**Hand-over after the visit: electric slider, 200 mm stroke**

The customer builds handling stations for a large manufacturer, who reopens their prices every year. They pass that on to us, so this is a middle-priced product whose cost will be compared each year. A stopped line would still cost them more than the slider does. They expect to take 6,000 a year.

They need a single-axis electric slider, mounted level, that carries a tool to and fro.

- **Work:** 200 mm stroke, 16.6 kg payload, 400 mm/s on 48 V DC, 177 N push. The payload's centre lies up to 30 mm to one side. The push acts up to 50 mm above the tool's seat.
- **Accuracy and life:** stops repeat within 0.02 mm, over 10 million trips out and back.
- **Switch-on:** it must know its position at once, with no homing run and no battery to replace.
- **Room:** 440 mm long at most. Sliders stand side by side at 55 mm pitch. The tool's seat is at most 55 mm above the shelf.
- **Shelf:** 8 mm steel with three pairs of M3 threads, rows 36 mm apart, pairs 75 and 100 mm apart along the travel. Two 3 mm pins, 2.5 mm proud, stand on the centre line level with the second and third pairs. The shelf ends 10 mm behind the third pair. Behind that edge, 65 mm below the shelf's top is free. In front of it only cables and their plugs may pass underneath.
- **Tool:** four M4 screws on 35 x 40 mm, with two 3 mm pins midway along the 40 mm sides.
- **Mass:** 2.5 kg at most, because the shelves are lifted out by hand.
- **Surroundings:** carton dust falls from above. Greasing must be possible with the tool in place, and a slider must be exchangeable without cutting a cable.

We machine and assemble small motion units. Assembly is by hand, and the tool budget doesn't stretch to high-pressure casting dies.

The designer's answer:

**What has to move, and what drives it**

The payload weighs 163 N. Its 30 mm offset gives 4.9 N m of roll. The push adds pitch, depending on how high the drive pulls. The slider lies level, so nothing falls when power goes and I leave out a brake.

A toothed belt pulling the slider directly is the cheap drive. On a pulley of 11.5 mm pitch radius, 177 N needs 2 N m, which no motor that fits a 55 mm pitch gives without a gearbox. I take a rolled ball screw, 10 mm with 6 mm lead. At 90 % efficiency the push needs 177 x 0.006 / (2π x 0.9) = 0.19 N m, and 400 mm/s is 4,000 rpm. A 35 mm stepper holds 0.36 N m, and I expect about 0.25 N m from it at low speed. A 12 mm lead would halve the motor's speed, but 0.25 N m would then push only 118 N.

The screw runs 322 mm between bearings. With a core of about 8 mm its critical speed is 15.1 x 10⁷ x 8 / 322², some 11,600 rpm, so whirling is no concern.

**Where the motor goes**

The motor with encoder, case and end cap is 118 mm long. In line it would follow 361 mm of body, making 479 mm before any coupling, against 440 allowed. Beside the body it would double the 42.6 mm width and hit the next slider. So it folds back under the body, behind the shelf's edge.

A 1:1 belt joins the shafts, 51 mm apart: 36-tooth pulleys, 2 mm pitch, 174 mm long. The motor case then hangs 5.5 mm below the mounting face. Its sockets begin 4 mm behind the shelf's edge, and their upper edge is 11.5 mm down, so plugs pass under the 8 mm shelf.

Tension is 12 N a span. At 0.25 N m the belt transmits 0.25 / 0.01146 = 22 N, which leaves 1 N in the slack span. Together the spans load the motor shaft with 24 N. I estimate that it takes 25 N at 20 mm from its face, which is thin, and at 0.36 N m the belt would run slack. The maker must confirm the load, and the controller limit the torque. To get the belt that close, the motor is sunk 4 mm into its flange.

**Guide and body in one section**

A bought miniature rail under the screw would lift the screw and the tool seat with it, and would take roll on a narrow base. I put the tracks outside instead: a hardened rail in each wall of a U-shaped base, with slider and screw between them. The ball rows are 23.6 mm apart and the tool seat is 50 mm up.

Each side has one circuit of 48 balls of 3 mm, 22 of them in the track. The tracks are gothic arches, so one row takes load up, down and sideways. The slider's tracks are relieved over their last 5 mm, so I count 18 balls a row. The push, 77 mm above the screw, gives 13.6 N m of pitch, which is 39 N on the outermost ball. Roll adds 4,900 / 23.6 / 18 = 11.5 N and weight 4.5 N. At 45 degrees that makes 78 N. When the push speeds up the offset payload, it also yaws the slider: 177 x 0.03 = 5.3 N m, or 30 N sideways on the outermost ball and 22 N at each of its contacts. That makes 100 N in all. I estimate 3,000 MPa at 300 N, and tracks dent near 4,200.

The base is extruded 6063-T6. Its section is about 390 mm², or 0.36 kg. In steel it would weigh 1.05 kg and push an estimated 2.0 kg slider past 2.5. Each 100Cr6 rail lies on a milled ledge, and a lip of the base is rolled onto its sloping shoulder, which saves a row of screws. Both tracks are ground after that, off the mounting face, so the rolling can't spoil their spacing.

At the rear end of the stroke the load stands 47 mm beyond the shelf, and the push acts 100 mm above it. Together they make 163 x 0.047 + 177 x 0.1 = 25 N m, which bends the base with 25,000 x 12.2 / 14,100 = 22 MPa. If the third pair of screws took that moment alone, over 10 mm, each would carry 1,250 N, under half of what an M3 screw of class 8.8 bears.

The slider is 42CrMo4, investment cast, because a narrow neck, a wide table and a channel along it would waste much bar. Only its tracks are induction hardened, so threads and pin holes stay soft. Moulded acetal caps turn the balls at its ends, and a spring wire keeps each row in place while the slider is off the rails.

**Holding the screw**

The rear block holds a pair of 8 x 19 x 6 angular contact bearings. The front bearing floats, so that heat can lengthen the screw. Both end blocks are gravity die cast in A356: the dies are affordable, and milling is left for the seats and joint faces. Dowels locate both blocks on the base. The ball nut has 0.3 mm of room in the slider and is tightened through two holes in the rear block, where the screw centres it. Urethane bumpers stand 3 mm beyond each end of the stroke.

**Keeping carton dust out**

Bellows need perhaps 40 mm folded at each end, where 24 and 20 are free, so the length would reach 436 and leave only 4 mm to spare. A 0.1 mm stainless strip covers the slot instead, held by magnets in two extruded side covers. It rises 7 mm through the slider on arcs of 33.9 mm radius. Bending stress is 190,000 x 0.1 / 67.8 = 280 MPa, reversed at every pass; full-hard 301 bears some 400 for good. An acetal ramp lifts it, and sprung guides at the ends of the slider cover lay it down again.

**Position, cables and service**

A battery-less multi-turn encoder sits on the motor's rear shaft, so no home switch is needed. A slot in each side cover can still take a switch. No lead rides on the slider. Motor and encoder leads end at a small board behind two latching sockets.

Assembly starts with the rails: roll, then grind. The slider, already loaded with balls, nut and screw, runs in from the front. Block, bearings and front cap follow, then covers, strip and slider cover. The strip's front end is clamped last, after one full stroke under slight tension. Motor plate, motor unit, belt and belt cover finish the job.

Grease goes in at either flank of the slider with the tool in place. To change the belt, unplug the cables, take off the belt cover, loosen four screws and lift the motor 4.5 mm.

**Check against the brief**

- **Stroke:** met, 200 mm plus 3 mm at each end.
- **Push:** to be tested. It needs 0.19 N m of an expected 0.25.
- **400 mm/s with 16.6 kg:** not shown. At 4,000 rpm the back-EMF is some 0.36 / (√2 x 1.5) x 419 = 71 V against 48, so reaching that speed at all is the open question. The motor's torque curve must settle it before the test, or a winding for more current, with a motor plug for more than the present 2 A, replace this one.
- **Payload and offsets:** met on the estimate, 100 N and a light preload on the worst ball against 300.
- **Repeatability, 0.02 mm:** to be tested. The encoder doesn't see the belt or the screw. A screw 7 K warmer moves the front stop by 240 x 0.0000115 x 7 = 0.02 mm; its warming must be worked out.
- **Life:** the trips add up to 4,000 km. The nut gives (2,600 / 177)³ x 6 km = 19,000 km, less for its preload, which the maker must state: 4,000 km allow 298 N in all. Guide, bearings and belt are to be worked out and tested.
- **Room:** met. Length 400 mm (440 allowed), width 45.5 over lug and nipple (55), 50 above the shelf (55) and 56.5 below (65).
- **Mass:** about 2.0 kg estimated; to be weighed.
- **Shelf and tool patterns, switch-on, exchange:** met. Rows 36 mm apart, pairs 75 and 100; M4 on 35 x 40, pins midway; absolute encoder; two sockets.
- **Greasing with the tool in place:** met at a free flank. Between neighbours only 9.5 mm is left, so the next slider must first be run aside and a slim nozzle used; to be tested.
- **Dust:** to be tested.
- **Price:** not costed; due before release, at 6,000 a year.

Weak spots:

- The open base twists behind the shelf, which lowers an offset load a little at the rear end.
- A fourth pair of mounting holes lies above the motor, where only a thin plate would fit.
- The earth thread in the motor flange is 3.3 mm long, so its screw must be short.
- The slider's upright grease drilling ends 1.4 mm under the strip's channel.
- A runaway at full speed brings 0.5 x 17 x 0.4² = 1.4 J from payload and slider to a bumper, and I estimate 0.7 J more from screw and rotor. The bumper's force, with the motor still pushing, must be worked out before the trial that this needs.

design.py (build123d, millimetres) builds the pieces and their assembly, and ends with product, the parts list, where each made piece names the folder of its shop programs. Its other words: bodies: what moves as one, the first standing still; joins: how the copies of a body hold; joints: a tree, each at 0 in the pose drawn; stops: copies that meet at the end of a range; couples: gears, screws, belts and cables; springs: their two ends; cables: drawn only; order: each copy with the way it comes from, and how far; show: about six seconds of the product at work; stands: false if it is held, hung or bolted down; mounted: what a wall, door or bench holds; bends: pressed aside as the other moves; in_place: wound, tied or threaded where it sits; carries: the load of its use; yearly: how many are made in a year; spec: the ratings, loads, sizes and flows of such a product; drives: what moves each axis; tools: tool points with their payload; unit: two parts of one bought reducer or screw; tolerances: datums, sizes and fits that matter, by piece. Part 1 of 3:

FILE: design.py
"""Electric slider: a ball-screw axis of 200 mm stroke, its stepper folded under the body.

y runs along the body towards the belt case. Heights (H) count from the base's mounting face.
An outline is a list of corners (u, v) or (u, v, radius).
"""
import math

from build123d import *


# Axis
MOUNT_Z = 56.5  # mounting face above the underside of the motor plate
STROKE = 200
OVERTRAVEL = 3  # from each end of the stroke to its bumper
STROKE_START = 72  # the slider's middle at the front end of the stroke
SLIDER_Y = 102
SCREW_H = 23
CENTRES = 51  # from the ball screw down to the motor
MOTOR_H = SCREW_H - CENTRES
DRAFT = 1  # degrees, on cast and moulded walls
CORE_DRAFT = 2  # degrees, on cores
CAST_STOCK = 1  # on the machined faces of castings
LEAD_IN = 0.3  # chamfer at the mouth of holes and seats

# ISO metric threads: pitch, tap drill, clearance hole (ISO 273); counterbore for an M3 cap screw
PITCH = {2: 0.4, 2.5: 0.45, 3: 0.5, 4: 0.7}
TAP_DRILL = {2: 1.6, 2.5: 2.05, 3: 2.5, 4: 3.3}
CLEAR = {2: 2.2, 2.5: 2.8, 3: 3.4, 4: 4.5}
SINK_D, SINK_DEPTH = 6, 3.5
COUNTERSINK_D = 5.6  # head of ISO 10642 M2.5
DRILL_POINT = 140

# Base
BASE_L, BASE_W, BASE_H = 340, 42, 19
BASE_FLOOR = 4.3
BASE_WALL_X = 12.5  # inner face of each wall
LIP_X, LIP_H = 12, 20  # the lip that locates a side cover
ROLLER_GROOVE = [(LIP_X, 15.3), (13.5, 14.4), (13.5, 13.9), (BASE_WALL_X, 13.2)]  # for the roller that closes the rail's seat
DATUM_H, DATUM_W = 4, 42.6  # machined reference band along each side
RELIEF_W, RELIEF_DEPTH = 20, 0.5  # relief of the underside
MOUNT_X, MOUNT_YS = 18, (40, 115, 215, 315)  # through for M3 from above, M4 from below
MOUNT_THREAD = 6
LOCATE_D, LOCATE_DEPTH, LOCATE_SLOT = 3, 3, 4  # 3 H7 hole and slot in the underside
LOCATE_YS = MOUNT_YS[1:3]
END_SCREWS = [(side * 16.5, h) for side in (-1, 1) for h in (4, 14.5)]
END_THREAD = 8
DOWELS = [(-18, 9), (18, 9)]
DOWEL_D, DOWEL_L, DOWEL_DEPTH = 3, 8, 4.5  # ISO 2338
DOWEL_PRESS, DOWEL_SLIP = 2.97, 3.05  # reamed holes
JIG_ZONE, MILL_ZONE = 0.05, 0.03  # position of a dowel hole, so that both dowels of a pair go in

# Ball guide
BALL_D, BALL_PITCH, BALLS_IN_ROW = 3, 3.05, 22  # the balls are graded to the ground tracks for a light preload
TRACK_X, TRACK_H = 11.8, 9  # the line of the balls' centres
ARCH_R, CONTACT_ANGLE = 0.52 * BALL_D, 45  # each track is a gothic arch: two arcs that touch the ball above and below
ARCH_X, ARCH_Z = ((ARCH_R - BALL_D / 2) * part(math.radians(CONTACT_ANGLE)) for part in (math.cos, math.sin))  # an arc's centre, from that line
SLIDER_RUN_IN = [(0, 0.3), (1, 0.02), (5, 0)]  # bell mouth and crowning of the slider's tracks: from the end, relief
RAIL_RUN_IN = [(0, 0.35), (2, 0)]  # bell mouth of a rail's track
TURN_R, TURN_BALL_ANGLE = 2.6, 54  # the balls' way round to the return bore
TURN_X = TRACK_X - TURN_R
RETURN_X, RETURN_D, RETURN_MOUTH = TRACK_X - 2 * TURN_R, 3.3, 0.2  # reamed and chamfered
RAIL_L, RAIL_FACE_X, RAIL_BACK_X = BASE_L - 1, 12.1, 15.4
RAIL_H, RAIL_R, SHOULDER_DROP, SHOULDER_ANGLE = 5.6, 0.3, 0.6, 30  # the base's lip is rolled onto its sloping shoulder
SHOULDER_SLOPE = math.tan(math.radians(SHOULDER_ANGLE))
SHOULDER_X = RAIL_FACE_X + SHOULDER_DROP / SHOULDER_SLOPE
RAIL_SECTION = [(RAIL_FACE_X, -RAIL_H / 2, RAIL_R), (RAIL_BACK_X, -RAIL_H / 2, RAIL_R), (RAIL_BACK_X, RAIL_H / 2, RAIL_R),
                (SHOULDER_X, RAIL_H / 2), (RAIL_FACE_X, RAIL_H / 2 - SHOULDER_DROP)]
SEAT_MOUTH = RAIL_H / 2 - (SHOULDER_X - BASE_WALL_X) * SHOULDER_SLOPE
SEAT_LAND, SEAT_RELIEF, SEAT_ROOM = 5, 0.2, 0.3  # the milled land behind a rail, the relief above it, and the room over the rail
WIRE_D, WIRE_GAP, WIRE_BEND_R = 0.4, 0.1, 0.6  # a spring wire keeps each row of balls in the slider
WIRE_X = TRACK_X + BALL_D / 2 + WIRE_GAP + WIRE_D / 2
APEX_W, RAIL_APEX, SLIDER_APEX = 1, 2.15, 1.9  # a groove at each arch's apex holds grease, and in the rail the wire: width, floors from the balls' centres

# Side covers, magnets, dust strip
TOP_H, SIDE_L, SIDE_X, SIDE_IN_X = 39, BASE_L - 0.4, 15, 13
SLOT_X = 8.4  # half the slot in which the slider runs
MAGNET_X, MAGNET_W, MAGNET_T = 10.6, 2.4, 1.2
MAGNET_PLAY, MAGNET_SUNK = 0.15, 0.2  # at each side, and under the strip
SIDE_SHOULDER, SIDE_TOP_X = 29.6, 14.4
SWITCH_SLOT = [(14, 30.4, 0.5), (11.6, 30.4, 0.8), (11.6, 35.2, 0.6), (13.3, 35.2), (13.3, 33.6, 0.3), (SIDE_TOP_X, 33.6, 0.4)]
SIDE_INSIDE = [(SLOT_X, TOP_H, 0.3), (SLOT_X, 36.8, 0.5), (10, 35.3, 0.5), (10, 30.3, 0.5), (SIDE_IN_X, 28.2, 0.5)]
SIDE_SCREW_Y, SIDE_SCREW_H = 5.5, 24.5
STRIP_W, STRIP_T, STRIP_GAP = 24, 0.1, 0.3  # the gap is that at each end
STRIP_TAKE_UP = 1.5  # slots under the front clamp, by which it is laid flat
STRIP_RISE, STRIP_CREST, STRIP_FOOT = 7, 10, 40  # its wave through the slider
WAVE_R = ((STRIP_FOOT - STRIP_CREST) ** 2 + STRIP_RISE ** 2) / (4 * STRIP_RISE)
WAVE_ANGLE = 2 * math.degrees(math.atan2(STRIP_RISE, STRIP_FOOT - STRIP_CREST))
CLAMP_W, CLAMP_L, CLAMP_T, CLAMP_R = 25, 8, 1, 1.5
CLAMP_SCREW_X, CLAMP_SCREW_Y = 5.2, 4.2
CLAMP_THREAD, SIDE_THREAD, SIDE_DRILLED = 6, 5, 9

# Front cap and bearing block
CAP_T = 10
END_W, END_FOOT = DATUM_W - 1, 0.2  # the cast flanks stay inside the reference bands, the milled undersides above the mounting face
CAP_HALF = [(END_W / 2, END_FOOT - CAST_STOCK), (END_W / 2, BASE_H, 0.8), (SIDE_X, BASE_H, 0.5), (SIDE_X, 30.2, 0.8), (11.3, 31.5, 0.5),
            (11.3, 36.2, 0.5), (15.3, 36.9, 0.6), (15.3, TOP_H + CAST_STOCK)]
CAP_SINK_DEPTH, CAP_SKIN = 5, 3
BOSS_L = 9  # the boss between the side covers
BOSS_HALF = [(7.6, 11, 3), (SIDE_IN_X, 22.7, 0.5), (SIDE_IN_X, 27.8, 0.5), (8.2, 31, 3), (8.2, TOP_H, 0.5)]
NOSE_D, CORE_D = 23, 12  # the round nose on the boss and its cored hole
BUMPER_D, BUMPER_BORE, BUMPER_L = 18.3, 13.7, 17
BEAD_D, BEAD_L, BEAD_LAND = 19.2, 1.3, 0.4  # the bumper's bead
BUMPER_SEAT_D, BUMPER_SEAT, BUMPER_LEAD_IN = 18.4, 3, 0.5
BUMPER_GROOVE_D, BUMPER_GROOVE = 19.5, 1.5  # for the bead, behind the seat's lip
FRONT_BEARING = (6, 13, 5)  # 686: bore, outside, width
FRONT_BEARING_Y, FRONT_SEAT_D, FRONT_SEAT_Y = 12, 13.02, 10.5  # the outer ring floats
CASE_W, CORNER = 42.6, 1  # width of motor plate and motor unit; their corner chamfer, and the block's
BLOCK_T, BLOCK_H = 11, 44.5
BLOCK_SINK_DEPTH = 4.5
FIXED_BEARING = (8, 19, 6)  # 719/8 angular contact, a preloaded pair back to back
PAIR_UNDER = 0.5  # a matched pair may be so much narrower (ISO 492)
NIP = PAIR_UNDER + 0.2  # even then its outer rings stand proud of their seat, and the retainer clamps them; its screws take 0.3 N m
FIXED_SEAT = 2 * FIXED_BEARING[2] - NIP
SHOULDER_D, SHOULDER_RELIEF = 16, 0.7  # clears the inner ring
PLATE_SCREWS = [(side * 17.5, 34) for side in (-1, 1)]
PLATE_SCREWS_BLIND = [(side * 17.5, 22) for side in (-1, 1)]
PLATE_THREAD = 7
COLLAR_D, COLLAR_STEP, SEAL_GAP = 14, 0.3, 0.4  # the spacer's collar runs in the retainer's bore: a gap seal between bearings and belt
RETAINER_S, RETAINER_T, RETAINER_R, RETAINER_BORE = 26, 2.5, 4.5, COLLAR_D + 2 * SEAL_GAP
RETAINER_SCREWS = [(x * 8.7, z * 8.7) for x in (-1, 1) for z in (-1, 1)]
RETAINER_THREAD = 6.5
ACCESS_D = 3.4  # a driver reaches the nut's screws through the block
SPACER_D, SPACER_BORE, SPACER_L, SPACER_EDGE = 11, 8.05, 2, 0.2
LOCK_NUT_D, LOCK_NUT_FLATS, LOCK_NUT_L = 14, 12, 6.5  # M8 x 1
CAP_POCKETS = [(0, 6.4, 21, 6)]  # cored: middle, width and height
BLOCK_POCKETS = [(0, 6.7, 21, 7.5), (0, 38.5, 25, 6)]  # cored
POCKET_R = 2

# Slider
SLIDER_L, SLIDER_W, SLIDER_FOOT, SLIDER_BACK, NECK_W = 66, 23, 5, 38.5, 16
SLIDER_HALF = [(SLIDER_W / 2, SLIDER_FOOT, 0.5), (SLIDER_W / 2, 28.2, 1), (NECK_W / 2, 31.1, 1)]
TABLE_L, TABLE_W, TABLE_FOOT, TABLE_TOP = 50, 40.4, 40, 47
ROOT_R = 0.6  # where the neck meets body and table
CHANNEL_W = 27.6  # for the strip
CHANNEL_FLOOR = [(8, 44.5), (21, 41.6)]
PAD_X, PAD_PITCH, PAD_W, PAD_L, PAD_H = 17.5, 20, 5.4, 10, 50
PADS = [(side * PAD_X, k * PAD_PITCH) for side in (-1, 1) for k in (-1, 0, 1)]
PAD_DOWEL_D, PAD_DOWEL_DEPTH = 3, 5  # H7, blind
COVER_SCREWS = [(side * 16.7, end * 11) for side in (-1, 1) for end in (-1, 1)]
LUG_X, LUG_YS, LUG_HS = -23.8, (-6.5, 1.2), (41, 45.6)  # lug for a switch dog on the far flank
PORT_Y, PORT_H, PORT_THREAD = 4, 42.7, 4.5  # grease ports
GREASE_WAY_D, TRACK_WAY_D, GREASE_RISER_D, GREASE_RISER_TOP = 1.5, 1.2, 3.3, 42.5
GREASE_PLUG_D, GREASE_PLUG_H, PLUG_SEAT_D, PLUG_SEAT = 3.5, 6.8, 3.43, 3  # a ball in a reamed seat
NUT_D, NUT_BODY, NUT_FLANGE_D, NUT_FLANGE_T = 18, 34, 20, 4
NUT_SEAT_D, NUT_SEAT_DEPTH, NUT_LOBE_W = NUT_D + 0.3, 35, 6  # the nut floats in its seat until it is tightened in line with the bearings
NUT_SCREWS, NUT_THREAD = [(0, SCREW_H - 12.5), (0, SCREW_H + 12.5)], 7
RETURN_CAP = [(2.6, 5.5, 0.6), (SLIDER_W / 2, 5.5, 0.6), (SLIDER_W / 2, 17.5, 0.6), (9.7, 17.5, 0.6), (3.9, 12.5, 0.6), (3.9, 8.6, 0.6), (2.6, 7.6, 0.6)]
RETURN_CAP_T, SCOOP_D, SCOOP_START = 5.6, 2.7, 1.5  # the scoop's tongue runs in the rail's track
SPINE_W, SPINE_X = 0.7, WIRE_X - WIRE_D / 2  # its spine runs in the wire's groove, and carries the turn's wall out to the far side of the balls
RETURN_SCREW, RETURN_THREAD = (9.1, 13.6), 5.5
RETURN_PEGS, PEG_D, PEG_L, PEG_TIGHT = [(3.8, 6.8), (10, 16.3)], 1.5, 1.5, 0.08  # a cap's pegs are pressed into drilled holes
WIRE_Y = RETURN_CAP_T + WIRE_BEND_R  # the wire's legs, from the slider's ends
WIRE_PAD_XS, WIRE_PAD_W, WIRE_PAD_T, WIRE_SLOT = (8.6, 11.2), 2.2, 1, 0.5  # a slotted pad on each cap's back holds a leg
HOOK_X, HOOK_DEPTH, HOOK_HOLE, HOOK_HOLE_DEPTH = 5.6, 1.3, 1, 1.7  # the leg's hook snaps into a hole
RETURN_CORES = [((6.1, 11.9), 1.8, 2.3), ((HOOK_X - (HOOK_HOLE - WIRE_D) / 2, TRACK_H), HOOK_HOLE, HOOK_HOLE_DEPTH)]  # in the cap's back: place, diameter, depth
INSERT_W, INSERT_L, INSERT_TIGHT = 2.8, 5, 0.06  # pressed into its cap
RAMP_L, RAMP_W, RAMP_RAIL_W, RAMP_RAIL_L, RAMP_RAIL_H = 44, 27, 0.9, 14, 0.7
RAMP_PEGS, RAMP_PEG_HOLE = [(side * 10, -3) for side in (-1, 1)], 1.9

# Slider cover and strip guides
HOOD_L, HOOD_W, HOOD_TOP, HOOD_EDGE = 90, 43, 49, 1
HOOD_PLAN = [(HOOD_W / 2, 31, 20), (18.2, HOOD_L / 2, 2.5)]
HOOD_PROFILE = [(26, HOOD_TOP, 1.5), (27.6, 47.3, 1), (HOOD_L / 2 + 1, 46.1)]
HOOD_ROOM = [(20.5, 30, 15), (17, 43.4, 1.2)]
HOOD_ROOF, HOOD_PLAY, TABLE_PLAY = 44.6, 0.2, 0.25  # inside the noses, round the pads, round the table
HOOD_WINDOW = [(9.6, TABLE_FOOT - 1), (7.8, 46.2, 1.5)]
HOOD_RIB_T, HOOD_RIB_H = 1.2, 3.8  # behind each strip guide
GUIDE_NOSE, GUIDE_NOSE_H, GUIDE_LIFT = 1.6, 2.4, 0.7
GUIDE_L, GUIDE_W, GUIDE_FOOT, GUIDE_H = 7, 27, 0.9, 4.6  # its back slides between the cover's wall and rib
GUIDE_Y = HOOD_L / 2 - 0.2  # its outer face
SPRING_X, SPRING_Y, SPRING_FLOOR, SPRING_POCKET_D = 7, 4.3, 1.4, 3.2
SPRING_D, SPRING_WIRE, SPRING_FREE, SPRING_PEG_D = 2.8, 0.3, 6, 1.8
SPRING_FITTED = HOOD_ROOF - TOP_H - STRIP_T - SPRING_FLOOR

# Motor plate and belt drive
PLATE_T = 10
WINDOW_W, WINDOW_R = 27, 4.5  # windows for the retainer and the motor's pulley
PILOT_W, PILOT_R, PILOT_L = WINDOW_W - 0.2, 10, 2  # the motor flange's pilot slides in the lower one
FLANGE_SCREWS = [(side * 17.5, z) for side in (-1, 1) for z in (-5, 8.5)]  # from the motor's axis
TIGHTEN, SLACKEN = 1, 4.5  # the motor goes down its slots to tension the belt, and up to let it over the flanges
SLOT_TRAVEL, SLOT_H = TIGHTEN + SLACKEN, MOTOR_H + (SLACKEN - TIGHTEN) / 2
BELT_PITCH, BELT_W, PULLEY_TEETH = 2, 6, 36  # GT2
BELT_BACK, BELT_LAND = 0.38, 0.25  # outside and inside the pitch line
BELT_TOOTH = [(0.22, 0.7), (0.48, 0.47), (0.68, 0)]  # half a tooth: along, depth
BELT_TEETH = PULLEY_TEETH + 2 * CENTRES // BELT_PITCH
PITCH_R = PULLEY_TEETH * BELT_PITCH / (2 * math.pi)
PULLEY_FACE, PULLEY_RIM_D, PULLEY_RIM_T, PULLEY_HUB_D, PULLEY_L = 7, 26, 1, 18, 16
SET_SCREW_D, SET_SCREW_L, SET_SCREW_Z, SHAFT_FLAT = 4, 5, 12.5, 0.5
SCREW_D, SCREW_LEAD, DRIVE_END_D = 10, 6, 6
FRONT_JOURNAL_D = 6.005  # k5, for the front bearing
CIRCLIP_GROOVE, CIRCLIP_SLOT, CIRCLIP_T = 5.7, 0.8, 0.7  # DIN 471 6 x 0.7
CIRCLIP_BACK, CIRCLIP_LUG, CIRCLIP_LUG_W, CIRCLIP_GAP, CIRCLIP_HOLE = 1.3, 2.7, 2.4, 1.5, 1.2  # DIN 471 6 x 0.7
LID_W, LID_TOP, LID_FOOT, LID_T, LID_R = 41.6, 43.5, -52.5, 23, 2  # the belt cover
LID_H, LID_MID = LID_TOP - LID_FOOT, (LID_TOP + LID_FOOT) / 2
LID_SCREW, LID_SHOULDER, NOTCH_R = (17.5, 44.7), 15, 3.5
CROWN_W, CROWN_H, CROWN_RISE, CROWN_SLOPE = 26, 72, 6, 45  # raised back of the belt cover
LID_PEGS, LID_PEG_D, LID_PEG_L, LID_PEG_HOLE = [(-17.7, -4), (17.7, 4)], 3, 2, 3.2
WALL = 2  # of the mouldings and the motor case

# Motor unit
CASE_H, CASE_L, FLANGE_T = 45, 99, 10
CASE_SCREWS = [(x * 17.5, z * 18.5) for x in (-1, 1) for z in (-1, 1)]
CASE_PORT_R, CASE_THREAD = 3, 8
EARTH_Y, EARTH_Z, EARTH_THREAD = 4, -10, 3.5  # M3 for the earth lead
FLANGE_THREAD = 6.5
MOTOR_S, MOTOR_L, MOTOR_CORNER, MOTOR_BELL = 35, 52, 4, 8  # NEMA 14
MOTOR_PILOT_D, MOTOR_PILOT_L, MOTOR_THREAD = 22, 2, 4.5  # NEMA 14
MOTOR_SHAFT_D, MOTOR_SHAFT_L, MOTOR_FLAT_L, MOTOR_TAIL = 5, 24, 15, 10  # NEMA 14
MOTOR_SCREWS = [(x * 13, z * 13) for x in (-1, 1) for z in (-1, 1)]  # NEMA 14
PILOT_SEAT_D = 22.05
RECESS_S, RECESS_R, RECESS_DEPTH = MOTOR_S + 1, 3.5, 4  # the motor is sunk into its flange, close to the belt
ENCODER_W, ENCODER_H, ENCODER_L, ENCODER_EAR_T, ENCODER_SCREW_X = 25, 28, 18, 2.5, 15
HUB_D, HUB_BORE, HUB_L, HUB_SCREW_L = 11, 5.02, 9, 3  # the encoder's hub and its M3 set screw
END_CAP_T, END_CAP_SHOULDER = 9, 5.5
END_CAP_RIB_T, END_CAP_RIB_W, END_CAP_RIB_L, END_CAP_RIB_X = 1.4, 1.8, 2, 3  # tapered pilots in the case
SOCKET_PLAY = 0.15  # in the cap
SOCKET_H, SOCKET_L, SOCKET_PROUD, SOCKET_EAR, SOCKET_EAR_H = 12, 14, 4, 3, 7
SIGNAL_SOCKET = (24, -8.5, 6)  # width, height from the motor's axis, contacts in a row
POWER_SOCKET = (12, 10.5, 2)
CONTACT_PITCH, CONTACT_D, CONTACT_HOLE = 2.54, 0.64, 1
BOARD_HALF, BOARD_T = [(5, -18), (7, -20), (11, -20), (17, -14), (17, 14), (13, 18)], 1.6
BOARD_SCREWS = [(side * x, z) for x, z in ((13.5, 4), (8.7, -17.2)) for side in (-1, 1)]  # above and below the signal socket
BOARD_HOLE, POST_D, POST_HOLE = 2.4, 4.6, 1.8
BOARD_SEAT = SOCKET_L - SOCKET_PROUD - END_CAP_T  # behind the cap's rim
MOTOR_HEADER = (12, 5, 6.6, 2)  # JST PH: width, depth, height, and place from the motor's axis
ENCODER_HEADER = (10.8, 4.2, 4.2, -14.3)  # JST GH
HEADER_WALL, PLUG_GRIP = 0.6, 2

# Stations along the body
PLATE_Y = BASE_L + BLOCK_T
LID_Y = PLATE_Y + PLATE_T
FLANGE_Y = PLATE_Y - FLANGE_T
MOTOR_Y = FLANGE_Y + RECESS_DEPTH
ENCODER_Y = MOTOR_Y - MOTOR_L
END_CAP_Y = FLANGE_Y - CASE_L
BOARD_Y = END_CAP_Y + BOARD_SEAT
FIXED_Y, RETAINER_Y = PLATE_Y - FIXED_SEAT, PLATE_Y + NIP
LOCK_NUT_Y = RETAINER_Y + SPACER_L
PULLEY_Y = LOCK_NUT_Y + LOCK_NUT_L + 0.3
MOTOR_PULLEY_Y = PULLEY_Y + PULLEY_FACE + 2 * PULLEY_RIM_T  # its hub points to the motor
SHAFT_END_Y = PULLEY_Y + PULLEY_L + 1
HUB_Y = ENCODER_Y - MOTOR_TAIL + HUB_L / 2
THREAD_Y = FRONT_BEARING_Y + FRONT_BEARING[2]
FRONT_STOP_Y = STROKE_START - OVERTRAVEL - SLIDER_L / 2
REAR_STOP_Y = STROKE_START + STROKE + OVERTRAVEL + SLIDER_L / 2 + NUT_FLANGE_T
CAP_NOSE_L = FRONT_STOP_Y - BUMPER_L + BUMPER_SEAT
BLOCK_NOSE_L = BASE_L - REAR_STOP_Y - BUMPER_L + BUMPER_SEAT
STRIP_L = BASE_L - 2 * STRIP_GAP


def facing_front(y):
    return Plane((0, y, 0), x_dir=(1, 0, 0), z_dir=(0, -1, 0))


def facing_rear(y):
    return Plane((0, y, 0), x_dir=(-1, 0, 0), z_dir=(0, 1, 0))


def facing_side(x):
    """The plane at x that looks outward; its second axis is the height."""
    side = math.copysign(1, x)
    return Plane((x, 0, 0), x_dir=(0, side, 0), z_dir=(side, 0, 0))


def both_sides(half):
    """A whole outline from its right half."""
    return [*half, *[(-u, *rest) for u, *rest in reversed(half)]]


def all_round(quarter):
    """A whole outline from its upper right quarter."""
    return both_sides([*[(u, -v, *rest) for u, v, *rest in reversed(quarter)], *quarter])


def cut_corners(width, height, corner, middle=0):
    """The outline of a rectangle with chamfered corners."""
    return [(u, v + middle) for u, v in all_round([(width / 2, height / 2 - corner), (width / 2 - corner, height / 2)])]


def outline(corners, plane=Plane.XY):
    with BuildSketch(plane) as sketch:
        Polygon(*[corner[:2] for corner in corners], align=None)
        for u, v, radius in (corner for corner in corners if len(corner) == 3):
            fillet(sketch.vertices().sort_by_distance((u, v, 0))[0], radius)
    return sketch.sketch


def turned(profile, axis=Axis.Z):
    """A solid of revolution from (radius, place along the axis)."""
    with BuildPart() as solid:
        revolve(outline(profile, Plane.XZ if axis == Axis.Z else Plane.XY), axis)
    return solid.part


def point_length(d):
    return d / 2 / math.tan(math.radians(DRILL_POINT / 2))


def drill_depth(size, thread):
    """A blind tapped hole is drilled three pitches deeper than its thread."""
    return thread + 3 * PITCH[size]


def drilled(d, depth, lead_in=0):
    """A drilled or reamed hole, from z = 0 down."""
    mouth = [(d / 2 + lead_in, 0), (d / 2, -lead_in)] if lead_in else [(d / 2, 0)]
    return turned([(0, 0), *mouth, (d / 2, -depth), (0, -depth - point_length(d))])


def tapped(size, thread, depth=None):
    """A tapped hole, from z = 0 down."""
    core, depth = TAP_DRILL[size], depth or drill_depth(size, thread)
    return turned([(0, 0), (size / 2, 0), (size / 2, -thread), (core / 2, -thread), (core / 2, -depth), (0, -depth - point_length(core))])


def seat(d, depth, lead_in=LEAD_IN):
    """A flat-bottomed bore with its lead-in, from z = 0 down."""
    return turned([(0, 0), (d / 2 + lead_in, 0), (d / 2, -lead_in), (d / 2, -depth), (0, -depth)])


def cored(d, depth, draft=CORE_DRAFT):
    """A cored hole, from z = 0 down."""
    return turned([(0, 0), (d / 2, 0), (d / 2 - depth * math.tan(math.radians(draft)), -depth), (0, -depth)])


# ---------------------------------------------------------------- body

def base_section(stock=0, gape=0):
    """The extrusion; stock is left on the mounting face, the reference bands and the rails' ledges and lands. gape: of each lip, before it is rolled onto its rail."""
    edge, back, land = BASE_W / 2, RAIL_BACK_X + SEAT_RELIEF, RAIL_BACK_X - stock
    roof, land_top, ledge = RAIL_H / 2 + SEAT_ROOM, SEAT_LAND - RAIL_H / 2, stock - RAIL_H / 2
    band = [(DATUM_W / 2 + stock, -stock), (DATUM_W / 2 + stock, DATUM_H), (edge, DATUM_H)]
    root = SHOULDER_X + (SEAT_ROOM - gape) / SHOULDER_SLOPE
    rail_seat = [(BASE_WALL_X, SEAT_MOUTH + gape), (root, roof), (back, roof), (back, land_top), (land, land_top), (land, ledge), (BASE_WALL_X, ledge)]
    groove = [*ROLLER_GROOVE[:2], *[(x, h + share * gape) for (x, h), share in zip(ROLLER_GROOVE[2:], (0.5, 1))]]
    return both_sides([(RELIEF_W / 2, RELIEF_DEPTH), (RELIEF_W / 2 + RELIEF_DEPTH + stock, -stock), *band, (edge, BASE_H, 0.6),
                       (SIDE_IN_X, BASE_H), (SIDE_IN_X, LIP_H, 0.4), (LIP_X, LIP_H, 0.4), *groove,
                       *[(x, TRACK_H + z) for x, z in rail_seat], (BASE_WALL_X, BASE_FLOOR, 0.8)])


def make_base(gape=0):
    mounts = [(side * MOUNT_X, y) for side in (-1, 1) for y in MOUNT_YS]
    with BuildPart() as base:
        extrude(outline(base_section(gape=gape), facing_rear(0)), BASE_L)
        with Locations(*[Location((x, y, 0), (180, 0, 0)) for x, y in mounts]):
            add(tapped(4, MOUNT_THREAD, BASE_H), mode=Mode.SUBTRACT)
        with Locations(*[(x, y, BASE_H) for x, y in mounts]):
            add(seat(TAP_DRILL[4], 1, 0.4), mode=Mode.SUBTRACT)
        with BuildSketch():  # locating hole and slot
            with Locations((0, LOCATE_YS[1])):
                Circle(LOCATE_D / 2)
            with Locations((0, LOCATE_YS[0])):
                SlotOverall(LOCATE_SLOT, LOCATE_D, rotation=90)
        extrude(amount=LOCATE_DEPTH, mode=Mode.SUBTRACT)
        with Locations(facing_front(0), facing_rear(BASE_L)):
            with Locations(*END_SCREWS):
                add(tapped(3, END_THREAD), mode=Mode.SUBTRACT)
            with Locations(*DOWELS):
                add(drilled(DOWEL_PRESS, DOWEL_DEPTH, LEAD_IN), mode=Mode.SUBTRACT)
    return base.part


def track_profile(radius, length, run_in):
    """A track's radius along its length, relieved toward both ends: (radius, place)."""
    return [(radius + relief, end * (length / 2 - inward)) for end in (-1, 1) for inward, relief in run_in[::-end]]


def track(length, run_in, apex):
    """The room of a ball track along y; its gothic arch points to +x"""
    with BuildPart() as room:
        with Locations((-ARCH_X, 0, -ARCH_Z)):
            add(turned([(0, -length / 2), *track_profile(ARCH_R, length, run_in), (0, length / 2)], Axis.Y))
        split(bisect_by=Plane.XY)
        mirror(about=Plane.XY)
        with BuildSketch(facing_front(0)):
            SlotOverall(2 * apex, APEX_W)
        extrude(amount=length / 2, both=True)
    return room.part


def make_rail():
    """Its origin lies on the line of the balls' centres. Both tracks are ground in one set-up, after the rails are locked in the base"""
    with BuildPart() as rail:
        extrude(outline([(x - TRACK_X, *rest) for x, *rest in RAIL_SECTION], facing_front(0)), RAIL_L / 2, both=True)
        add(track(RAIL_L, RAIL_RUN_IN, RAIL_APEX), mode=Mode.SUBTRACT)
    return rail.part


def side_cover_section():
    inner, outer, floor = MAGNET_X - MAGNET_W / 2 - MAGNET_PLAY, MAGNET_X + MAGNET_W / 2 + MAGNET_PLAY, TOP_H - MAGNET_T - MAGNET_SUNK
    return [(SIDE_IN_X, BASE_H), (SIDE_X - 0.8, BASE_H), (SIDE_X - 0.8, BASE_H + 0.6), (SIDE_X, BASE_H + 0.8, 0.3), (SIDE_X, SIDE_SHOULDER, 1), *SWITCH_SLOT,
            (SIDE_TOP_X, TOP_H, 1.2), (outer, TOP_H), (outer, floor), (inner, floor), (inner, TOP_H), *SIDE_INSIDE]


def make_side_cover():
    with BuildPart() as cover:
        extrude(outline(side_cover_section(), facing_front(SIDE_L / 2)), SIDE_L)
        with Locations(facing_side(SIDE_X)):
            with Locations(*[(end * (BASE_L / 2 - SIDE_SCREW_Y), SIDE_SCREW_H) for end in (-1, 1)]):
                Hole(CLEAR[2.5] / 2)
    return cover.part


def make_magnet_strip():
    with BuildPart() as magnet:
        Box(MAGNET_W, SIDE_L - 1, MAGNET_T, align=(Align.CENTER, Align.CENTER, Align.MAX))
    return magnet.part


def strip_wave(middle, lift=0):
    """The face that lies lift above the strip's underside: the ends of its four arcs, along the body and above the side covers."""
    across, up = lift * math.sin(math.radians(WAVE_ANGLE)), lift * math.cos(math.radians(WAVE_ANGLE))
    half = [(STRIP_CREST, STRIP_RISE + lift), ((STRIP_CREST + STRIP_FOOT) / 2 + across, STRIP_RISE / 2 + up), (STRIP_FOOT, lift)]
    return [(middle - y, z) for y, z in reversed(half)] + [(middle + y, z) for y, z in half]


def make_dust_strip():
    """Full hard, and so magnetic."""
    with BuildPart() as strip:
        with BuildSketch(Plane.YZ):
            with BuildLine():
                for lift in (0, STRIP_T):
                    foot, bend, crest, rear_crest, rear_bend, rear_foot = strip_wave(SLIDER_Y, lift)
                    Line((STRIP_GAP, lift), foot)
                    TangentArc(foot, bend, tangent=(1, 0))
                    TangentArc(crest, bend, tangent=(-1, 0))
                    Line(crest, rear_crest)
                    TangentArc(rear_crest, rear_bend, tangent=(1, 0))
                    TangentArc(rear_foot, rear_bend, tangent=(-1, 0))
                    Line(rear_foot, (STRIP_GAP + STRIP_L, lift))
                for y in (STRIP_GAP, STRIP_GAP + STRIP_L):
                    Line((y, 0), (y, STRIP_T))
            make_face()
        extrude(amount=STRIP_W / 2, both=True)
        with BuildSketch():
            with Locations((0, CLAMP_SCREW_Y)), GridLocations(2 * CLAMP_SCREW_X, 0, 2, 1):
                SlotCenterToCenter(STRIP_TAKE_UP, CLEAR[4], rotation=90)
            with Locations((0, BASE_L - CLAMP_SCREW_Y)), GridLocations(2 * CLAMP_SCREW_X, 0, 2, 1):
                Circle(CLEAR[4] / 2)
        extrude(amount=STRIP_T, mode=Mode.SUBTRACT)
    return strip.part


def make_strip_clamp():
    with BuildPart() as clamp:
        with BuildSketch():
            RectangleRounded(CLAMP_W, CLAMP_L, CLAMP_R)
            with GridLocations(2 * CLAMP_SCREW_X, 0, 2, 1):
                Circle(CLEAR[4] / 2, mode=Mode.SUBTRACT)
        extrude(amount=CLAMP_T)
    return clamp.part


# ---------------------------------------------------------------- ends

def end_boss(length, stock):
    """The boss between the side covers and its nose for the bumper, on the joint face; z runs into the body"""
    with BuildPart() as boss:
        with BuildSketch():
            add(outline(both_sides(BOSS_HALF)))
            if stock:
                offset(amount=stock)
        extrude(amount=BOSS_L, taper=DRAFT if stock else 0)
        with Locations((0, SCREW_H, BOSS_L)):
            add(turned([(0, 0), (NOSE_D / 2, 0), (NOSE_D / 2 - (length - BOSS_L) * math.tan(math.radians(DRAFT)), length - BOSS_L, 0.5), (0, length - BOSS_L)]))
    return boss.part


def pockets(cores, plane):
    with BuildSketch(plane) as sketch:
        for x, h, width, height in cores:
            with Locations((x, h)):
                RectangleRounded(width, height, POCKET_R)
    return sketch.sketch


def bumper_seat():
    """From z = 0 down"""
    with BuildPart() as room:
        add(seat(BUMPER_SEAT_D, BUMPER_SEAT, BUMPER_LEAD_IN))
        with Locations((0, 0, -BUMPER_SEAT)):
            Cylinder(BUMPER_GROOVE_D / 2, BUMPER_GROOVE, align=(Align.CENTER, Align.CENTER, Align.MIN))
    return room.part


def boss_holes(way):
    """The threads for the strip clamp and the side covers in a boss that points along way."""
    with BuildPart() as holes:
        with Locations(*[(side * CLAMP_SCREW_X, way * CLAMP_SCREW_Y, TOP_H) for side in (-1, 1)]):
            add(tapped(4, CLAMP_THREAD))
        for side in (-1, 1):
            with Locations(facing_side(side * SIDE_IN_X)), Locations((side * way * SIDE_SCREW_Y, SIDE_SCREW_H)):
                add(tapped(2.5, SIDE_THREAD, SIDE_DRILLED))
    return holes.part


def front_cap_casting(stock=0):
    """stock is left on the joint face, on top and underside, and round the boss."""
    with BuildPart() as casting:
        extrude(outline(both_sides(CAP_HALF), facing_front(0)), CAP_T, taper=DRAFT)
        if stock:
            extrude(outline(both_sides(CAP_HALF), facing_rear(0)), stock)
        else:
            split(bisect_by=Plane.XY.offset(TOP_H), keep=Keep.BOTTOM)
            split(bisect_by=Plane.XY.offset(END_FOOT))
        with Locations(facing_rear(0)):
            add(end_boss(CAP_NOSE_L, stock))
        extrude(pockets(CAP_POCKETS, facing_front(CAST_STOCK)), CAST_STOCK + CAP_T - CAP_SKIN, taper=CORE_DRAFT, mode=Mode.SUBTRACT)
        with Locations(facing_rear(CAP_NOSE_L)), Locations((0, SCREW_H)):
            add(cored(CORE_D, CAP_NOSE_L + CAP_T - CAP_SKIN), mode=Mode.SUBTRACT)
    return casting.part


def make_front_cap():
    """Its origin lies on the face that meets the base."""
    with BuildPart() as cap:
        add(front_cap_casting())
        with Locations(facing_rear(CAP_NOSE_L)), Locations((0, SCREW_H)):  # seats for bumper and bearing
            add(bumper_seat(), mode=Mode.SUBTRACT)
            with Locations((0, 0, -BUMPER_SEAT)):
                add(seat(FRONT_SEAT_D, CAP_NOSE_L - BUMPER_SEAT - FRONT_SEAT_Y), mode=Mode.SUBTRACT)
        with Locations(facing_front(-CAP_T)), Locations(*END_SCREWS):
            CounterBoreHole(CLEAR[3] / 2, SINK_D / 2, CAP_SINK_DEPTH)
        with Locations(facing_rear(0)), Locations(*DOWELS):
            add(drilled(DOWEL_SLIP, DOWEL_DEPTH, LEAD_IN), mode=Mode.SUBTRACT)
        add(boss_holes(1), mode=Mode.SUBTRACT)
    return cap.part


BLOCK_OUTLINE = both_sides([(END_W / 2, END_FOOT - CAST_STOCK), (END_W / 2, BLOCK_H - CORNER), (END_W / 2 - CORNER, BLOCK_H)])


def bearing_block_casting(stock=0):
    """stock is left on both joint faces, on the underside and round the boss."""
    with BuildPart() as casting:
        extrude(outline(BLOCK_OUTLINE, facing_rear(0)), BLOCK_T + stock, taper=DRAFT)
        if stock:
            extrude(outline(BLOCK_OUTLINE, facing_front(0)), stock)
        else:
            split(bisect_by=Plane.XY.offset(END_FOOT))
        with Locations(facing_front(0)):
            add(end_boss(BLOCK_NOSE_L, stock))
        extrude(pockets(BLOCK_POCKETS, facing_front(BLOCK_T + CAST_STOCK)), BLOCK_T + CAST_STOCK - CAP_SKIN, taper=CORE_DRAFT, mode=Mode.SUBTRACT)
        with Locations(facing_front(-BLOCK_NOSE_L)), Locations((0, SCREW_H)):
            add(cored(CORE_D + 0.5, BLOCK_NOSE_L + CAST_STOCK), mode=Mode.SUBTRACT)
        with Locations(facing_rear(BLOCK_T + CAST_STOCK)), Locations((0, SCREW_H)):
            add(cored(FIXED_BEARING[1] - 2 * CAST_STOCK, BLOCK_T + CAST_STOCK), mode=Mode.SUBTRACT)
    return casting.part


def make_bearing_block():
    """Its origin lies on the face that meets the base."""
    with BuildPart() as block:
        add(bearing_block_casting())
        with Locations(facing_front(-BLOCK_NOSE_L)), Locations((0, SCREW_H)):
            add(bumper_seat(), mode=Mode.SUBTRACT)
        with Locations(facing_rear(BLOCK_T)):
            with Locations((0, SCREW_H)):
                add(seat(FIXED_BEARING[1], FIXED_SEAT), mode=Mode.SUBTRACT)
                Hole(SHOULDER_D / 2, FIXED_SEAT + SHOULDER_RELIEF)
                with Locations(*RETAINER_SCREWS):
                    add(tapped(2.5, RETAINER_THREAD), mode=Mode.SUBTRACT)
            with Locations(*END_SCREWS):
                CounterBoreHole(CLEAR[3] / 2, SINK_D / 2, BLOCK_SINK_DEPTH)
            with Locations(*DOWELS):
                Hole(DOWEL_SLIP / 2)
            with Locations(*NUT_SCREWS):
                Hole(ACCESS_D / 2)
            with Locations(*PLATE_SCREWS):
                add(tapped(3, PLATE_THREAD, BLOCK_T), mode=Mode.SUBTRACT)
            with Locations(*PLATE_SCREWS_BLIND):
                add(tapped(3, PLATE_THREAD), mode=Mode.SUBTRACT)
        with Locations(facing_front(0), facing_rear(BLOCK_T)), Locations(*DOWELS):
            add(seat(DOWEL_SLIP, 1), mode=Mode.SUBTRACT)
        add(boss_holes(-1), mode=Mode.SUBTRACT)
    return block.part


def make_bearing_retainer():
    with BuildPart() as retainer:
        with BuildSketch():
            RectangleRounded(RETAINER_S, RETAINER_S, RETAINER_R)
            Circle(RETAINER_BORE / 2, mode=Mode.SUBTRACT)
            with Locations(*RETAINER_SCREWS):
                Circle(CLEAR[2.5] / 2, mode=Mode.SUBTRACT)
        extrude(amount=RETAINER_T)
    return retainer.part


def ring(outside, bore, length, edge=0):
    with BuildPart() as part:
        with BuildSketch():
            Circle(outside / 2)
            Circle(bore / 2, mode=Mode.SUBTRACT)
        extrude(amount=length)
        if edge:
            chamfer(part.edges().filter_by(GeomType.CIRCLE), edge)
    return part.part


def make_bearing_spacer():
    """It bears on the inner ring only, either way round"""
    with BuildPart() as spacer:
        add(ring(SPACER_D, SPACER_BORE, SPACER_L))
        with Locations((0, 0, COLLAR_STEP)):
            add(ring(COLLAR_D, SPACER_BORE, SPACER_L - 2 * COLLAR_STEP))
        bore, _, rim = spacer.edges().filter_by(GeomType.CIRCLE).group_by(SortBy.RADIUS)
        chamfer(bore + rim, SPACER_EDGE)
    return spacer.part


def make_bumper():
    """The slider strikes it at z = 0; its bead snaps into the seat's groove"""
    outer, inner, neck, slope = BUMPER_D / 2, BUMPER_BORE / 2, BUMPER_L - BEAD_L, math.tan(math.radians(DRAFT / 2))
    with BuildPart() as bumper:
        add(turned([(inner - BUMPER_L * slope, 0), (outer - neck * slope, 0), (outer, neck), (BEAD_D / 2, neck), (BEAD_D / 2, neck + BEAD_LAND),
                    (outer - LEAD_IN, BUMPER_L), (inner, BUMPER_L)]))
    return bumper.part


# ---------------------------------------------------------------- slider

def channel_floor(reach):
    return both_sides([(reach, CHANNEL_FLOOR[-1][1]), *reversed(CHANNEL_FLOOR)])


def slider_casting(stock=0):
    """The slider as cast; stock is left on both ends and on the two ribs that become the pads."""
    with BuildPart() as casting:
        extrude(outline(both_sides([*SLIDER_HALF, (NECK_W / 2, SLIDER_BACK)]), facing_front(0)), SLIDER_L / 2 + stock, both=True)
        with Locations((0, 0, SLIDER_BACK)):
            Box(NECK_W, TABLE_L, TABLE_FOOT - SLIDER_BACK, align=(Align.CENTER, Align.CENTER, Align.MIN))
        fillet([edge for edge in casting.edges().filter_by(Axis.X) if edge.center().Z == SLIDER_BACK and abs(edge.center().Y) == TABLE_L / 2], ROOT_R)
        with Locations((0, 0, TABLE_FOOT)):
            Box(TABLE_W, TABLE_L, TABLE_TOP - TABLE_FOOT, align=(Align.CENTER, Align.CENTER, Align.MIN))
        fillet([edge for edge in casting.edges().filter_by(Axis.Y) if edge.center().Z == TABLE_FOOT and abs(edge.center().X) == NECK_W / 2], ROOT_R)
        channel = [*channel_floor(TABLE_L), (-TABLE_L, PAD_H), (TABLE_L, PAD_H)]
        extrude(outline(channel, Plane.YZ), CHANNEL_W / 2, both=True, mode=Mode.SUBTRACT)
        with BuildSketch(Plane.XY.offset(TABLE_TOP)):
            with GridLocations(2 * PAD_X, 0, 2, 1):
                Rectangle(PAD_W, TABLE_L)
        extrude(amount=PAD_H - TABLE_TOP + stock)
        lug = [(LUG_YS[0], LUG_HS[0], 0.5), (LUG_YS[1], LUG_HS[0], 0.5), (LUG_YS[1], LUG_HS[1], 0.5), (LUG_YS[0], LUG_HS[1], 0.5)]
        extrude(outline(lug, Plane.YZ.offset(LUG_X)), -LUG_X - TABLE_W / 2)
    return casting.part


def make_slider():
    """Its origin lies under its middle, on the base's mounting face."""
    mirrored = lambda x, h: [(-x, h), (x, h)]
    with BuildPart() as slider:
        add(slider_casting())
        with BuildSketch(Plane.XY.offset(TABLE_TOP)):
            with GridLocations(0, PAD_PITCH, 1, 2):
                Rectangle(TABLE_W + 1, PAD_PITCH - PAD_L)
        extrude(amount=PAD_H - TABLE_TOP, mode=Mode.SUBTRACT)
        with Locations(Plane.XY.offset(PAD_H)):
            with Locations(*[pad for pad in PADS if pad[1]]):
                Hole(4 / 2)
            with Locations(*[pad for pad in PADS if not pad[1]]):
                add(drilled(PAD_DOWEL_D, PAD_DOWEL_DEPTH, LEAD_IN), mode=Mode.SUBTRACT)
            with Locations(*COVER_SCREWS):
                Hole(2.5 / 2)
        with Locations(*[(x, y, CHANNEL_FLOOR[0][1]) for x, y in RAMP_PEGS]):
            add(drilled(RAMP_PEG_HOLE, PEG_L + 0.5), mode=Mode.SUBTRACT)
        with Locations(facing_rear(SLIDER_L / 2)):  # nut seat and return bores
            with Locations((0, SCREW_H)):
                Hole(CORE_D / 2)
                add(seat(NUT_SEAT_D, NUT_SEAT_DEPTH), mode=Mode.SUBTRACT)
            with Locations(*NUT_SCREWS):
                add(tapped(3, NUT_THREAD), mode=Mode.SUBTRACT)
            with Locations(*mirrored(RETURN_X, TRACK_H)):
                Hole(RETURN_D / 2)
        with Locations(*[Location((side * TRACK_X, 0, TRACK_H), (0, 0, 90 + 90 * side)) for side in (-1, 1)]):
            add(track(SLIDER_L, SLIDER_RUN_IN, SLIDER_APEX), mode=Mode.SUBTRACT)
        with Locations(facing_front(-SLIDER_L / 2), facing_rear(SLIDER_L / 2)):  # for the return caps
            with Locations(*mirrored(*RETURN_SCREW)):
                add(tapped(2, RETURN_THREAD), mode=Mode.SUBTRACT)
            with Locations(*[place for peg in RETURN_PEGS for place in mirrored(*peg)]):
                add(drilled(PEG_D, PEG_L + 0.5, RETURN_MOUTH), mode=Mode.SUBTRACT)
            with Locations(*mirrored(RETURN_X, TRACK_H)):
                add(seat(RETURN_D, 1, RETURN_MOUTH), mode=Mode.SUBTRACT)
        for side in (-1, 1):
            with Locations(facing_side(side * TABLE_W / 2)), Locations((side * PORT_Y, PORT_H)):
                add(tapped(3, PORT_THREAD), mode=Mode.SUBTRACT)
        for d, h in ((GREASE_WAY_D, PORT_H), (TRACK_WAY_D, TRACK_H)):  # grease ways to nut and tracks
            with Locations(Plane.YZ), Locations((PORT_Y, h)):
                Hole(d / 2)
        with Locations(Location((0, PORT_Y, SLIDER_FOOT), (180, 0, 0))):
            add(drilled(GREASE_RISER_D, GREASE_RISER_TOP - SLIDER_FOOT), mode=Mode.SUBTRACT)
            add(drilled(PLUG_SEAT_D, PLUG_SEAT, LEAD_IN), mode=Mode.SUBTRACT)
    return slider.part


def insert_block(tight=0):
    """The return insert's outside, and its pocket in the cap."""
    with BuildPart() as block:
        Box(INSERT_W + tight, INSERT_W / 2, INSERT_L + tight, align=(Align.CENTER, Align.MIN, Align.CENTER))
    return block.part


def make_return_cap_a():
    """Scoops the balls out of the track and turns them into the return bore; it meets the slider at y = 0"""
    peg = (PEG_D + PEG_TIGHT) / 2
    with BuildPart() as cap:
        extrude(outline(RETURN_CAP, facing_front(RETURN_CAP_T)), RETURN_CAP_T, taper=DRAFT / 2)
        with BuildSketch(facing_front(RETURN_CAP_T)):  # the scoop's tongue and spine
            with Locations((TRACK_X, TRACK_H)):
                Circle(SCOOP_D / 2)
                Rectangle(SPINE_X - TRACK_X, SPINE_W, align=(Align.MIN, Align.CENTER))
        extrude(amount=RETURN_CAP_T - SCOOP_START)
        with Locations((TURN_X, 0, TRACK_H)):
            Torus(TURN_R, RETURN_D / 2, mode=Mode.SUBTRACT)
            Cylinder(TURN_R, RETURN_D, mode=Mode.SUBTRACT)
            add(insert_block(), mode=Mode.SUBTRACT)
        with Locations(facing_front(0)):
            with Locations(*RETURN_PEGS):
                add(turned([(0, 0), (peg, 0), (peg, PEG_L - RETURN_MOUTH), (peg - RETURN_MOUTH, PEG_L), (0, PEG_L)]))
            with Locations(RETURN_SCREW):
                Hole(CLEAR[2] / 2)
        with Locations((sum(WIRE_PAD_XS) / 2, RETURN_CAP_T, TRACK_H)):  # the slotted pad for the wire
            Box(WIRE_PAD_XS[1] - WIRE_PAD_XS[0], WIRE_PAD_T, WIRE_PAD_W, align=(Align.CENTER, Align.MIN, Align.CENTER))
        with Locations((TURN_X, WIRE_Y - WIRE_D / 2, TRACK_H)):
            Box(2 * TURN_R, WIRE_PAD_T, WIRE_SLOT, align=(Align.CENTER, Align.MIN, Align.CENTER), mode=Mode.SUBTRACT)
        with Locations(facing_rear(RETURN_CAP_T)):
            for (x, h), d, depth in RETURN_CORES:
                with Locations((-x, h)):
                    add(cored(d, depth), mode=Mode.SUBTRACT)
    return cap.part


def make_return_cap_b():
    with BuildPart() as cap:
        add(mirror(make_return_cap_a(), Plane.YZ, mode=Mode.PRIVATE))
    return cap.part


def make_return_insert():
    """The half spool inside the balls' turn"""
    with BuildPart() as insert:
        add(insert_block(INSERT_TIGHT))
        Torus(TURN_R, RETURN_D / 2, mode=Mode.SUBTRACT)
    return insert.part


def make_retaining_wire():
    """Runs along the outside of a row of balls and hooks into both return caps; its origin lies midway between the rows"""
    leg, tip = SLIDER_L / 2 + WIRE_Y, SLIDER_L / 2 + RETURN_CAP_T - HOOK_DEPTH
    with BuildPart() as wire:
        with BuildLine():
            FilletPolyline((HOOK_X, -tip), (HOOK_X, -leg), (WIRE_X, -leg), (WIRE_X, leg), (HOOK_X, leg), (HOOK_X, tip), radius=WIRE_BEND_R)
        with BuildSketch(facing_front(-tip)):
            with Locations((HOOK_X, 0)):
                Circle(WIRE_D / 2)
        sweep()
    return wire.part


def make_strip_ramp():
    """Lies in the slider's channel and lifts the strip"""
    with BuildPart() as ramp:
        with BuildSketch(Plane.YZ):
            with Locations((0, TOP_H + STRIP_RISE - WAVE_R)):
                SlotCenterToCenter(2 * STRIP_CREST, 2 * WAVE_R)
            add(outline([*channel_floor(RAMP_L / 2), (-RAMP_L / 2, PAD_H), (RAMP_L / 2, PAD_H)]), mode=Mode.INTERSECT)
        extrude(amount=RAMP_W / 2, both=True)
        with BuildSketch(Plane.XY.offset(TOP_H + STRIP_RISE)):
            with GridLocations(RAMP_W - RAMP_RAIL_W, 0, 2, 1):
                Rectangle(RAMP_RAIL_W, RAMP_RAIL_L)
        extrude(amount=RAMP_RAIL_H)
        with Locations(*[(x, y, CHANNEL_FLOOR[0][1]) for x, y in RAMP_PEGS]):
            Cylinder(PEG_D / 2, PEG_L, align=(Align.CENTER, Align.CENTER, Align.MAX))
    return ramp.part


def strip_guide_blank():
    """Its sole lies on z = 0 and its outer face on y = 0."""
    sole = [(0, 0), (GUIDE_L - 2, 0), (GUIDE_L, 0.4), (GUIDE_L, GUIDE_FOOT), (GUIDE_L - 1, GUIDE_FOOT), (GUIDE_L - 1, GUIDE_NOSE_H), (0, GUIDE_NOSE_H)]
    with BuildPart() as blank:
        extrude(outline(sole, Plane.YZ), STRIP_W / 2, both=True)
        with BuildSketch(Plane((0, (GUIDE_L + GUIDE_NOSE) / 2, GUIDE_FOOT))):
            RectangleRounded(GUIDE_W, GUIDE_L - GUIDE_NOSE, 0.4)
        extrude(amount=GUIDE_H - GUIDE_FOOT, taper=DRAFT / 2)
    return blank.part

def make_strip_guide():
    with BuildPart() as guide:
        add(strip_guide_blank())
        with BuildSketch(Plane((0, SPRING_Y, GUIDE_H))):  # spring pockets and cores
            with GridLocations(2 * SPRING_X, 0, 2, 1):
                Circle(SPRING_POCKET_D / 2)
            with GridLocations(GUIDE_W - 5, 0, 2, 1):
                Circle(1.2)
            SlotOverall(SPRING_X + 1, SPRING_POCKET_D)
        extrude(amount=SPRING_FLOOR - GUIDE_H, taper=DRAFT, mode=Mode.SUBTRACT)
    return guide.part


def slider_cover_skin():
    with BuildPart() as skin:
        extrude(outline(all_round(HOOD_PLAN), Plane.XY.offset(TABLE_FOOT)), HOOD_TOP - TABLE_FOOT + 1, taper=DRAFT / 2)
        profile = both_sides([(HOOD_PROFILE[-1][0], TABLE_FOOT - 1), *reversed(HOOD_PROFILE)])
        extrude(outline(profile, Plane.YZ), HOOD_W, both=True, mode=Mode.INTERSECT)
        rim = [edge for edge in skin.edges() if edge.bounding_box().min.Z > HOOD_ROOF and (abs(edge.center().X) > 1 or abs(edge.center().Y) > GUIDE_Y)]
        fillet(rim, HOOD_EDGE)
    return skin.part


def make_slider_cover():
    """Its origin is the slider's."""
    foot, guide_top = Plane.XY.offset(TABLE_FOOT), TOP_H + STRIP_T + GUIDE_NOSE_H + GUIDE_LIFT
    with BuildPart() as cover:
        add(slider_cover_skin())
        extrude(outline(all_round(HOOD_ROOM), foot), HOOD_ROOF - TABLE_FOOT, taper=DRAFT / 2, mode=Mode.SUBTRACT)
        with BuildSketch(Plane.XY.offset(HOOD_ROOF)):
            Rectangle(TABLE_W + 2 * TABLE_PLAY, TABLE_L + 2 * TABLE_PLAY)
        extrude(amount=TABLE_TOP - HOOD_ROOF, taper=DRAFT, mode=Mode.SUBTRACT)
        with BuildSketch(Plane.XY.offset(TABLE_TOP)):
            with Locations(*PADS):
                Rectangle(PAD_W + 2 * HOOD_PLAY, PAD_L + 2 * HOOD_PLAY)
        extrude(amount=PAD_H - TABLE_TOP, taper=DRAFT, mode=Mode.SUBTRACT)
        with Locations(Plane.XY.offset(HOOD_TOP)), Locations(*COVER_SCREWS):
            CounterSinkHole(CLEAR[2.5] / 2, COUNTERSINK_D / 2, counter_sink_angle=90)
        extrude(outline(both_sides(HOOD_WINDOW), Plane.YZ), HOOD_W, both=True, mode=Mode.SUBTRACT)
        with BuildSketch(foot):  # notches for the strip guides
            Rectangle(STRIP_W + 2 * HOOD_PLAY, HOOD_L + 2)
        extrude(amount=guide_top - TABLE_FOOT, mode=Mode.SUBTRACT)
        with BuildSketch(Plane.XY.offset(HOOD_ROOF)):  # ribs behind them
            with GridLocations(0, 2 * (GUIDE_Y - GUIDE_L - HOOD_PLAY) - HOOD_RIB_T, 1, 2):
                Rectangle(GUIDE_W, HOOD_RIB_T)
        extrude(amount=-HOOD_RIB_H, taper=DRAFT / 2)
        with BuildSketch(Plane.XY.offset(HOOD_ROOF)):  # pegs for their springs
            with GridLocations(2 * SPRING_X, 2 * (GUIDE_Y - SPRING_Y), 2, 2):
                Circle(SPRING_PEG_D / 2)
        extrude(amount=-PEG_L, taper=5 * DRAFT)
    return cover.part


# ---------------------------------------------------------------- belt case and motor unit

PLATE_OUTLINE = cut_corners(CASE_W, BLOCK_H + MOUNT_Z, CORNER, (BLOCK_H - MOUNT_Z) / 2)
WINDOWS = [both_sides([(WINDOW_W / 2, h + end * (WINDOW_W + travel) / 2, WINDOW_R) for end in (-1, 1)]) for h, travel in ((SCREW_H, 0), (SLOT_H, SLOT_TRAVEL))]
LID_SCREWS = [(x * LID_SCREW[0], z * LID_SCREW[1]) for x in (-1, 1) for z in (-1, 1)]
CASE_OUTLINE = cut_corners(CASE_W, CASE_H, CORNER)
CASE_ROOM = all_round([(CASE_W / 2 - WALL, CASE_SCREWS[-1][1] - CASE_PORT_R, 0.5), (CASE_SCREWS[-1][0] - CASE_PORT_R, CASE_SCREWS[-1][1] - CASE_PORT_R, CASE_PORT_R),
                       (CASE_SCREWS[-1][0] - CASE_PORT_R, CASE_H / 2 - WALL, 0.5)])


def make_motor_plate():
    """Its origin lies on the face that meets the bearing block, level with the mounting face."""
    with BuildPart() as plate:
        extrude(outline(PLATE_OUTLINE, facing_rear(0)), PLATE_T)
        chamfer([edge for face in plate.faces().filter_by(Axis.Y) for edge in face.edges()], LEAD_IN)
        for window in WINDOWS:
            extrude(outline(window, facing_rear(0)), PLATE_T, mode=Mode.SUBTRACT)
        with Locations(facing_rear(PLATE_T)):
            with Locations(*PLATE_SCREWS, *PLATE_SCREWS_BLIND):
                CounterBoreHole(CLEAR[3] / 2, SINK_D / 2, SINK_DEPTH)
            with Locations((0, LID_MID)):
                with Locations(*LID_SCREWS):
                    Hole(3 / 2)
                with Locations(*[(-x, z) for x, z in LID_PEGS]):
                    add(drilled(LID_PEG_HOLE, LID_PEG_L + 0.5, LEAD_IN), mode=Mode.SUBTRACT)
        for width, depth in ((CLEAR[3], PLATE_T), (SINK_D, SINK_DEPTH)):  # slots that tension the belt
            with BuildSketch(facing_rear(PLATE_T)):
                with Locations(*[(x, SLOT_H + z) for x, z in FLANGE_SCREWS]):
                    SlotCenterToCenter(SLOT_TRAVEL, width, rotation=90)
            extrude(amount=-depth, mode=Mode.SUBTRACT)
        with Locations(facing_front(0)), Locations(*DOWELS):
            add(drilled(DOWEL_PRESS, DOWEL_DEPTH, LEAD_IN), mode=Mode.SUBTRACT)
    return plate.part


def notched(width, height, screw, reach, radius):
    """The outline of a rectangle whose corners are cut away to reach round their screws."""
    x, z = screw[0] - reach, screw[1] - reach
    return all_round([(width / 2, z, radius), (x, z, reach), (x, height / 2, radius)])


def belt_cover_skin():
    """Its origin lies in the middle of its rim."""
    with BuildPart() as skin:
        extrude(outline(all_round([(LID_W / 2, LID_H / 2, LID_R)]), facing_rear(0)), LID_T, taper=DRAFT)
        fillet(skin.faces().sort_by(Axis.Y)[-1].edges(), LID_R - 0.5)
        with BuildSketch(facing_rear(LID_SHOULDER)):  # notches for the screw heads
            with GridLocations(2 * (LID_SCREW[0] + NOTCH_R), 2 * (LID_SCREW[1] + NOTCH_R), 2, 2):
                RectangleRounded(4 * NOTCH_R, 4 * NOTCH_R, NOTCH_R)
        extrude(amount=LID_T, taper=-DRAFT, mode=Mode.SUBTRACT)
        extrude(outline(all_round([(CROWN_W / 2, CROWN_H / 2, 8)]), facing_rear(LID_T)), CROWN_RISE, taper=CROWN_SLOPE)
    return skin.part


def make_belt_cover():
    with BuildPart() as cover:
        add(belt_cover_skin())
        room = notched(LID_W - 2 * WALL, LID_H - 2 * WALL, LID_SCREW, NOTCH_R + WALL - 0.3, 1)
        extrude(outline(room, facing_rear(0)), LID_T - WALL, taper=DRAFT, mode=Mode.SUBTRACT)
        extrude(outline(all_round([(CROWN_W / 2 - 0.5, CROWN_H / 2 - 0.5, 7.5)]), facing_rear(LID_T - WALL)), CROWN_RISE, taper=CROWN_SLOPE, mode=Mode.SUBTRACT)
        with BuildSketch(facing_front(LID_T - WALL)):  # pegs that locate it on the plate
            with Locations(*LID_PEGS):
                Circle(LID_PEG_D / 2 + 0.15)
        extrude(amount=LID_T - WALL + LID_PEG_L, taper=DRAFT / 2)
        with Locations(facing_front(0)), Locations(*LID_SCREWS):
            add(cored(CLEAR[3] + 0.3, LID_SHOULDER, DRAFT / 2), mode=Mode.SUBTRACT)
    return cover.part


PILOT_OUTLINE = all_round([(PILOT_W / 2, PILOT_W / 2, PILOT_R)])
RECESS_OUTLINE = [(*corner, RECESS_R) for corner in cut_corners(RECESS_S, RECESS_S, MOTOR_CORNER)]
